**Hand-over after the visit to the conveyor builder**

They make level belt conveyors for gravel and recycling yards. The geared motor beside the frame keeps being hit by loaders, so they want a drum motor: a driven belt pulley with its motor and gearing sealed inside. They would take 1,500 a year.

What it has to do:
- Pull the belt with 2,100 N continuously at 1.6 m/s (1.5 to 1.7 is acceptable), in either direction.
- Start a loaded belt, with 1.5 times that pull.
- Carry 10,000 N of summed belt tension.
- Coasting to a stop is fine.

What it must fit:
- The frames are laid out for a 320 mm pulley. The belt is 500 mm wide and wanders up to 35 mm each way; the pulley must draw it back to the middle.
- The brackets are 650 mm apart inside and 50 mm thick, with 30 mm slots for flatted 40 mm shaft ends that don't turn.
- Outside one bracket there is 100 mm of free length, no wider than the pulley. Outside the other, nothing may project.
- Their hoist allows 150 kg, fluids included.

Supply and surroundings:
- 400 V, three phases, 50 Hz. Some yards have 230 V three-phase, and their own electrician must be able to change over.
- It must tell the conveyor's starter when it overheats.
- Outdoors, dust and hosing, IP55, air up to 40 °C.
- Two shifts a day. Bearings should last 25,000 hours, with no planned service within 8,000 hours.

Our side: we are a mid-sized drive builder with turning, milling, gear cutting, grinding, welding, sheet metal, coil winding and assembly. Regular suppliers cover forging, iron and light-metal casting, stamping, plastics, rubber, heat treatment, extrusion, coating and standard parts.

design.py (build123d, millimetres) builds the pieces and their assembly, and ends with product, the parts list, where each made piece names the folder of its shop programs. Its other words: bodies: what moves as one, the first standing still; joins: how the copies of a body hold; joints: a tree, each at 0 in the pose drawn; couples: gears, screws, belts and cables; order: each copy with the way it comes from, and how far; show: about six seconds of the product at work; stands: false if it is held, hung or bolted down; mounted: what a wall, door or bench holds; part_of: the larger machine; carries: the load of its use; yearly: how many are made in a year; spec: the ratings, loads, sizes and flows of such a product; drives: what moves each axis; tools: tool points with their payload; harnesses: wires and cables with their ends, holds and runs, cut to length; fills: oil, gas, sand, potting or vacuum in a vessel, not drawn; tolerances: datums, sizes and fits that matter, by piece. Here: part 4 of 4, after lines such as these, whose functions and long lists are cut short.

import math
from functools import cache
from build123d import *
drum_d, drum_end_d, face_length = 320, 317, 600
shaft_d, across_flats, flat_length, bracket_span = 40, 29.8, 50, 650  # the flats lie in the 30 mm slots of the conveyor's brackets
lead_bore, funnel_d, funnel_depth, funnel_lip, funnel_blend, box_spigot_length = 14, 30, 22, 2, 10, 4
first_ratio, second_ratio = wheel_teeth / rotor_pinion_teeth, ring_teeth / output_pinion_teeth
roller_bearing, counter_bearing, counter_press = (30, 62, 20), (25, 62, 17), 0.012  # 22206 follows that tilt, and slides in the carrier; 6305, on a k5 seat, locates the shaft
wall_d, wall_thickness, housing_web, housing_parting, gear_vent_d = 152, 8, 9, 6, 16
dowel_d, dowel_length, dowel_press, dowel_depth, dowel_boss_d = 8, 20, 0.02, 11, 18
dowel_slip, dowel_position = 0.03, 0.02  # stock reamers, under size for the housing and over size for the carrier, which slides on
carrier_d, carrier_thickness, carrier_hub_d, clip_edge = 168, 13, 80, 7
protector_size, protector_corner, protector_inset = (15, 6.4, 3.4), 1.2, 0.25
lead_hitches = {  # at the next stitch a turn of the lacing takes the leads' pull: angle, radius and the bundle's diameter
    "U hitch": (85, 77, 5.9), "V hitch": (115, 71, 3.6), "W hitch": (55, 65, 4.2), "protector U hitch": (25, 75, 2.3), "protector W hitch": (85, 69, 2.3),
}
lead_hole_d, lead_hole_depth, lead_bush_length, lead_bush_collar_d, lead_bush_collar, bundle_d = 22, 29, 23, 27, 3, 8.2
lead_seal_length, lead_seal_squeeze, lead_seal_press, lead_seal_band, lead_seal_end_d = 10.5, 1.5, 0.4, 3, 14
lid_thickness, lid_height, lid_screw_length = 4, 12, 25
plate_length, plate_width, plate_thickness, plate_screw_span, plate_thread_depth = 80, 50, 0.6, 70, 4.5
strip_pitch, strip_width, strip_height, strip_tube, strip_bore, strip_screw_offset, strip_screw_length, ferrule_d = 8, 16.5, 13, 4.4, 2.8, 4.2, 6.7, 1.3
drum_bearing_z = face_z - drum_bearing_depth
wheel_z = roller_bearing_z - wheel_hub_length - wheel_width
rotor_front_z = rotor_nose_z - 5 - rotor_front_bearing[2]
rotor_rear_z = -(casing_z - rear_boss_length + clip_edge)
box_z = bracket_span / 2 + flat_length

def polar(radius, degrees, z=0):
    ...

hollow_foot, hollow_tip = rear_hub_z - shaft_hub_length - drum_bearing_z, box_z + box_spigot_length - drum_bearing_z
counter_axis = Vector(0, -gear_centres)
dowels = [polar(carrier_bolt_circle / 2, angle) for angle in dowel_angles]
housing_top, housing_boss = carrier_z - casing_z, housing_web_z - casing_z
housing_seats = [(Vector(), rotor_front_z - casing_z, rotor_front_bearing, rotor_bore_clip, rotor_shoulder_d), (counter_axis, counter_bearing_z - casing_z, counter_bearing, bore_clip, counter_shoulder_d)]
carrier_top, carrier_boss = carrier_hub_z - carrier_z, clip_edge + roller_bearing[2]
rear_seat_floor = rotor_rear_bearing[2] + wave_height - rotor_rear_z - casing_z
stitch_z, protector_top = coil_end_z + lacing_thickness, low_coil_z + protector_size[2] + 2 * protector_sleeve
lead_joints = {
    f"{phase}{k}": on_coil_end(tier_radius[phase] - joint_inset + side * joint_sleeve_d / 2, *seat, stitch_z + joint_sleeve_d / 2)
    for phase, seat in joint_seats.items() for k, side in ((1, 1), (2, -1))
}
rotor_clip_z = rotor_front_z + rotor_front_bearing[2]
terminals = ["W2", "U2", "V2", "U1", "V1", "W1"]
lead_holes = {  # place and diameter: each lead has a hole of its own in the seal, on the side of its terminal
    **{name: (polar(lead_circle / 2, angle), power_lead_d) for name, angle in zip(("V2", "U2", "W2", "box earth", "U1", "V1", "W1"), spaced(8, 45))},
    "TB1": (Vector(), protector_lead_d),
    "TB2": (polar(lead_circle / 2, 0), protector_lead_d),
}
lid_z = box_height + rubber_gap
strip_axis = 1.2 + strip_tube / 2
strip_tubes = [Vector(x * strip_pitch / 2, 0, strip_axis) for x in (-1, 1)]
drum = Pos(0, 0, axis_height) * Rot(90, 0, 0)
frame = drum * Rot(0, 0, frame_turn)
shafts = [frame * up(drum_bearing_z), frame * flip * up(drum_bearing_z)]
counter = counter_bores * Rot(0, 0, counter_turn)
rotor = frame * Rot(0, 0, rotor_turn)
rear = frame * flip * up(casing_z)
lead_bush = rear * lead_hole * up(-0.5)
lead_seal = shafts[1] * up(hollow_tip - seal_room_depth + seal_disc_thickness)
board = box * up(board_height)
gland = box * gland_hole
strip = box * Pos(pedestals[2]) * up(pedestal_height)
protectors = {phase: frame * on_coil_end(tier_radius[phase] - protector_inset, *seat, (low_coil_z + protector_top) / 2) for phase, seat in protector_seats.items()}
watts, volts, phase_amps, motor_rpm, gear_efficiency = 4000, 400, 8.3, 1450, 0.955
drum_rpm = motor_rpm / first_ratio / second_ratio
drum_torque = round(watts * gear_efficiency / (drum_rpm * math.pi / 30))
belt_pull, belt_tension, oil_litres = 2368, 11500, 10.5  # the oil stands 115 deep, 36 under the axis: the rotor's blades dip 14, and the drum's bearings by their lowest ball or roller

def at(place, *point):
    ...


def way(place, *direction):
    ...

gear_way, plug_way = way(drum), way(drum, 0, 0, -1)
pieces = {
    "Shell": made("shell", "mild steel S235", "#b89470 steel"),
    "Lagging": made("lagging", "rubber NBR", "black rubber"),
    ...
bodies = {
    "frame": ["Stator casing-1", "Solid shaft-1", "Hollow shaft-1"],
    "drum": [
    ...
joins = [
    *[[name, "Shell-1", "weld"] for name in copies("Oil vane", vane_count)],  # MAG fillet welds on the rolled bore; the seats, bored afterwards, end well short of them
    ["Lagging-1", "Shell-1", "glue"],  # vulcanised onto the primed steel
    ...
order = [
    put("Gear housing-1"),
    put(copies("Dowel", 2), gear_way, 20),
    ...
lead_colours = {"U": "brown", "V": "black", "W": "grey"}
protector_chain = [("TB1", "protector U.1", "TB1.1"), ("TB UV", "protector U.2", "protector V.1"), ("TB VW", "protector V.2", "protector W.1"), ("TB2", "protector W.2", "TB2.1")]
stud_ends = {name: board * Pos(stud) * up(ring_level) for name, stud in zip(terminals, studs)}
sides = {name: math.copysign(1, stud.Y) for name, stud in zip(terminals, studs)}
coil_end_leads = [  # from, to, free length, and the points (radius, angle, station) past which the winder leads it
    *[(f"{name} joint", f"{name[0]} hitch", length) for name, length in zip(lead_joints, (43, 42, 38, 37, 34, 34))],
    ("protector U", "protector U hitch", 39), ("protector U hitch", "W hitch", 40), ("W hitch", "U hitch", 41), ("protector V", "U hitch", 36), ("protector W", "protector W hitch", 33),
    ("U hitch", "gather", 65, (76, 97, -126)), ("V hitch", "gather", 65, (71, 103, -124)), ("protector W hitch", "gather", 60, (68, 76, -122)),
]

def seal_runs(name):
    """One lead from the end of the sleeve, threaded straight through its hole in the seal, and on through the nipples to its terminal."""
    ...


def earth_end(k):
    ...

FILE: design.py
motor_leads = {
    "name": "Motor leads",
    "after": "@rear end",
    "ends": {
        **{f"{name} joint": {"on": f"Phase {name[0]} winding-1", "by": "weld", "at": at(frame * place), "out": way(frame * place, 1, 0, 0), "after": f"Phase {name[0]} winding-1"} for name, place in lead_joints.items()},
        **{f"protector {phase}": {"on": f"Thermal protector-{k}", "by": "lead", "at": at(place, protector_size[0] / 2, 0, 0), "out": way(place, 1, 0, 0), "row": way(place, 0, 1, 0), "pitch": 2.5} for k, (phase, place) in enumerate(protectors.items(), 1)},
        "frame earth": {**earth_end(1), "after": "Earth screw-1"},
        **{name: {"on": f"Terminal stud-{k + 1}", "by": "ring M5", "at": at(stud_ends[name]), "out": way(board, 0, sides[name], 0), "row": plug_way, "after": "Earth screw-2", "fitted_in_place": True} for k, name in enumerate(terminals)},
        "box earth": {**earth_end(2), "after": "Earth screw-2", "fitted_in_place": True},
        **{f"TB{k}": {"on": f"Strip tube-{k}", "by": "ferrule", "at": at(strip, place.X, strip_width / 2, strip_axis), "out": way(strip, 0, 1, 0), "after": "Earth screw-2", "fitted_in_place": True} for k, place in enumerate(strip_tubes, 1)},
    },
    "holds": {
        **{name: {"by": "Rear lacing-1", "at": at(frame, *polar(radius, angle, -stitch_z - d / 2)), "along": way(frame, *polar(1, angle + 90)), "after": "Rear lacing-1"} for name, (angle, radius, d) in lead_hitches.items()},
        "gather": {"at": at(lead_bush, 0, 0, lead_bush_collar + 8), "along": way(lead_bush, 0, 0, -1)},
        "bush": {"by": "Lead bush-1", "at": at(lead_bush, 0, 0, lead_bush_collar - lead_bush_length / 2), "along": way(lead_bush, 0, 0, -1), "after": "Lead bush-1"},
        "fan": {"at": at(lead_seal, 0, 0, -30), "along": plug_way},
        **{f"{name} seal": {"by": "Lead seal-1", "at": at(lead_seal, hole.X, hole.Y, lead_seal_length / 2), "along": plug_way, "after": "Lead seal-1"} for name, (hole, _) in lead_holes.items()},
    },
    "runs": [
        *[[end, length, *[at(frame, *polar(*point)) for point in points], hold] for end, hold, length, *points in coil_end_leads],
        ["frame earth", 65, at(rear, 18, 62, 6), "gather"],
        {"via": ["gather", 19.5, "bush", 180, at(shafts[1], 0, 0, hollow_foot + funnel_depth), "fan"], "cover": "white sleeve"},
        *[run for name in lead_holes for run in seal_runs(name)],
    ],
    "wires": [
        *[[name if name[1] == "1" else "Star", f"{name} joint.1", f"{name}.1", f"1.5 mm2 PTFE {lead_colours[name[0]]}", phase_amps] for name in terminals],
        ["PE", "frame earth.1", "box earth.1", "1.5 mm2 PTFE green-yellow"],
        *[[*link, "0.5 mm2 PTFE white", 0.5] for link in protector_chain],
    ],
}

# The dowels' holes are placed from the joint face and from the two bores that they keep in line, so that any carrier fits any housing.
tolerances = {
    "Gear housing": {
        "datums": [[0, (wall_d - wall_thickness) / 2, housing_top], *[at(Pos(centre), 0, 0, z + bearing[2] / 2) for centre, z, bearing, _, _ in housing_seats]],
        "features": [{"at": at(Pos(place), 0, 0, housing_top - dowel_depth / 2), "size": "H7", "position": dowel_position} for place in dowels],
    },
    "Gear carrier": {
        "datums": [[0, (wall_d - wall_thickness) / 2, 0], [0, 0, carrier_top / 2], at(Pos(counter_axis), 0, 0, clip_edge + roller_bearing[2] / 2)],
        "features": [{"at": at(Pos(place), 0, 0, carrier_thickness / 2), "size": "H7", "position": dowel_position} for place in dowels],
    },
}

product = {
    "name": "Conveyor drum motor 320 x 600, 4 kW, 1.6 m/s",
    "yearly": 1500,
    "part_of": "belt conveyor",
    "stands": False,
    "mounted": ["Solid shaft-1", "Hollow shaft-1"],
    "pieces": pieces,
    "bodies": bodies,
    "joins": joins,
    "tolerances": tolerances,
    "joints": [
        {"name": "drum", "type": "hinge", "on": "frame", "moves": "drum", "at": at(drum), "axis": gear_way},
        {"name": "countershaft", "type": "hinge", "on": "frame", "moves": "countershaft", "at": at(counter, 0, 0, wheel_z), "axis": gear_way},
        {"name": "rotor", "type": "hinge", "on": "frame", "moves": "rotor", "at": at(rotor), "axis": gear_way},
    ],
    "couples": [
        {"follows": "countershaft", "drive": "drum", "ratio": second_ratio, "between": ["Output pinion-1", "Ring gear-1"]},
        {"follows": "rotor", "drive": "countershaft", "ratio": -first_ratio, "between": ["Rotor pinion-1", "Input wheel-1"]},
    ],
    "drives": [{"joint": "drum", "by": ["Stator core-1", "Rotor cage-1"], "rated": drum_torque, "peak": round(2.2 * drum_torque), "speed": round(6 * drum_rpm), "brake": False}],
    "tools": [{"on": "Lagging-1", "at": at(drum, drum_d / 2, 0, 0), "payload_kg": round(belt_pull / 9.81)}],
    "carries": [{"on": ["Shell-1"], "newtons": belt_tension, "way": way(frame, 1, 0, 0)}],
    "fills": [{"in": "Shell-1", "of": "mineral oil", "litres": oil_litres}],
    "harnesses": [motor_leads],
    "order": order,
    "show": [
        {"move": {"drum": -45}, "seconds": 1.5, "steady": True},
        {"move": {"drum": -180}, "seconds": 1.5, "steady": True},
        {"move": {"drum": -720}, "seconds": 3, "steady": True},
    ],
    "spec": {
        "size": [drum_d, 2 * box_z + lid_z + lid_height + plate_thickness + 2.4, drum_d],
        "grams": 116000,
        "volts": volts,
        "watts": watts,
        "ip": 55,
        "loads": [{"joint": "drum", "newton_metres": drum_torque}],
        "work": [{"drive": "rotor", "by": "motor", "out": "drum", "newtons": belt_pull * drum_d / 2, "rated": round(1000 * watts / (motor_rpm * math.pi / 30))}],
        "mates": [
            *[[name, "flatted shaft 40 x 30 in bracket", at(place, 0, 0, bracket_span / 2 - drum_bearing_z), way(place)] for name, place in zip(("Solid shaft-1", "Hollow shaft-1"), shafts)],
            ["Solid shaft-1", "shaft seat 6210", at(shafts[0]), gear_way],
            ["Gear shield-1", "housing seat 6210", at(shafts[0]), gear_way],
            ["Rotor shaft-1", "shaft seat 6207", at(rotor, 0, 0, rotor_front_z), gear_way],
            ["Gear housing-1", "housing seat 6207", at(rotor, 0, 0, rotor_clip_z), plug_way],
            ["Rotor shaft-1", "shaft seat 6206", at(rotor, 0, 0, rotor_rear_z), plug_way],
            ["Rear flange-1", "housing seat 6206", at(rear, 0, 0, rear_seat_floor), gear_way],
            ["Hollow shaft-1", "shaft seat 6210", at(shafts[1]), plug_way],
            ["Plug shield-1", "housing seat 6210", at(shafts[1]), plug_way],
            ["Terminal box-1", "M25x1.5", at(gland), way(gland)],
        ],
    },
}
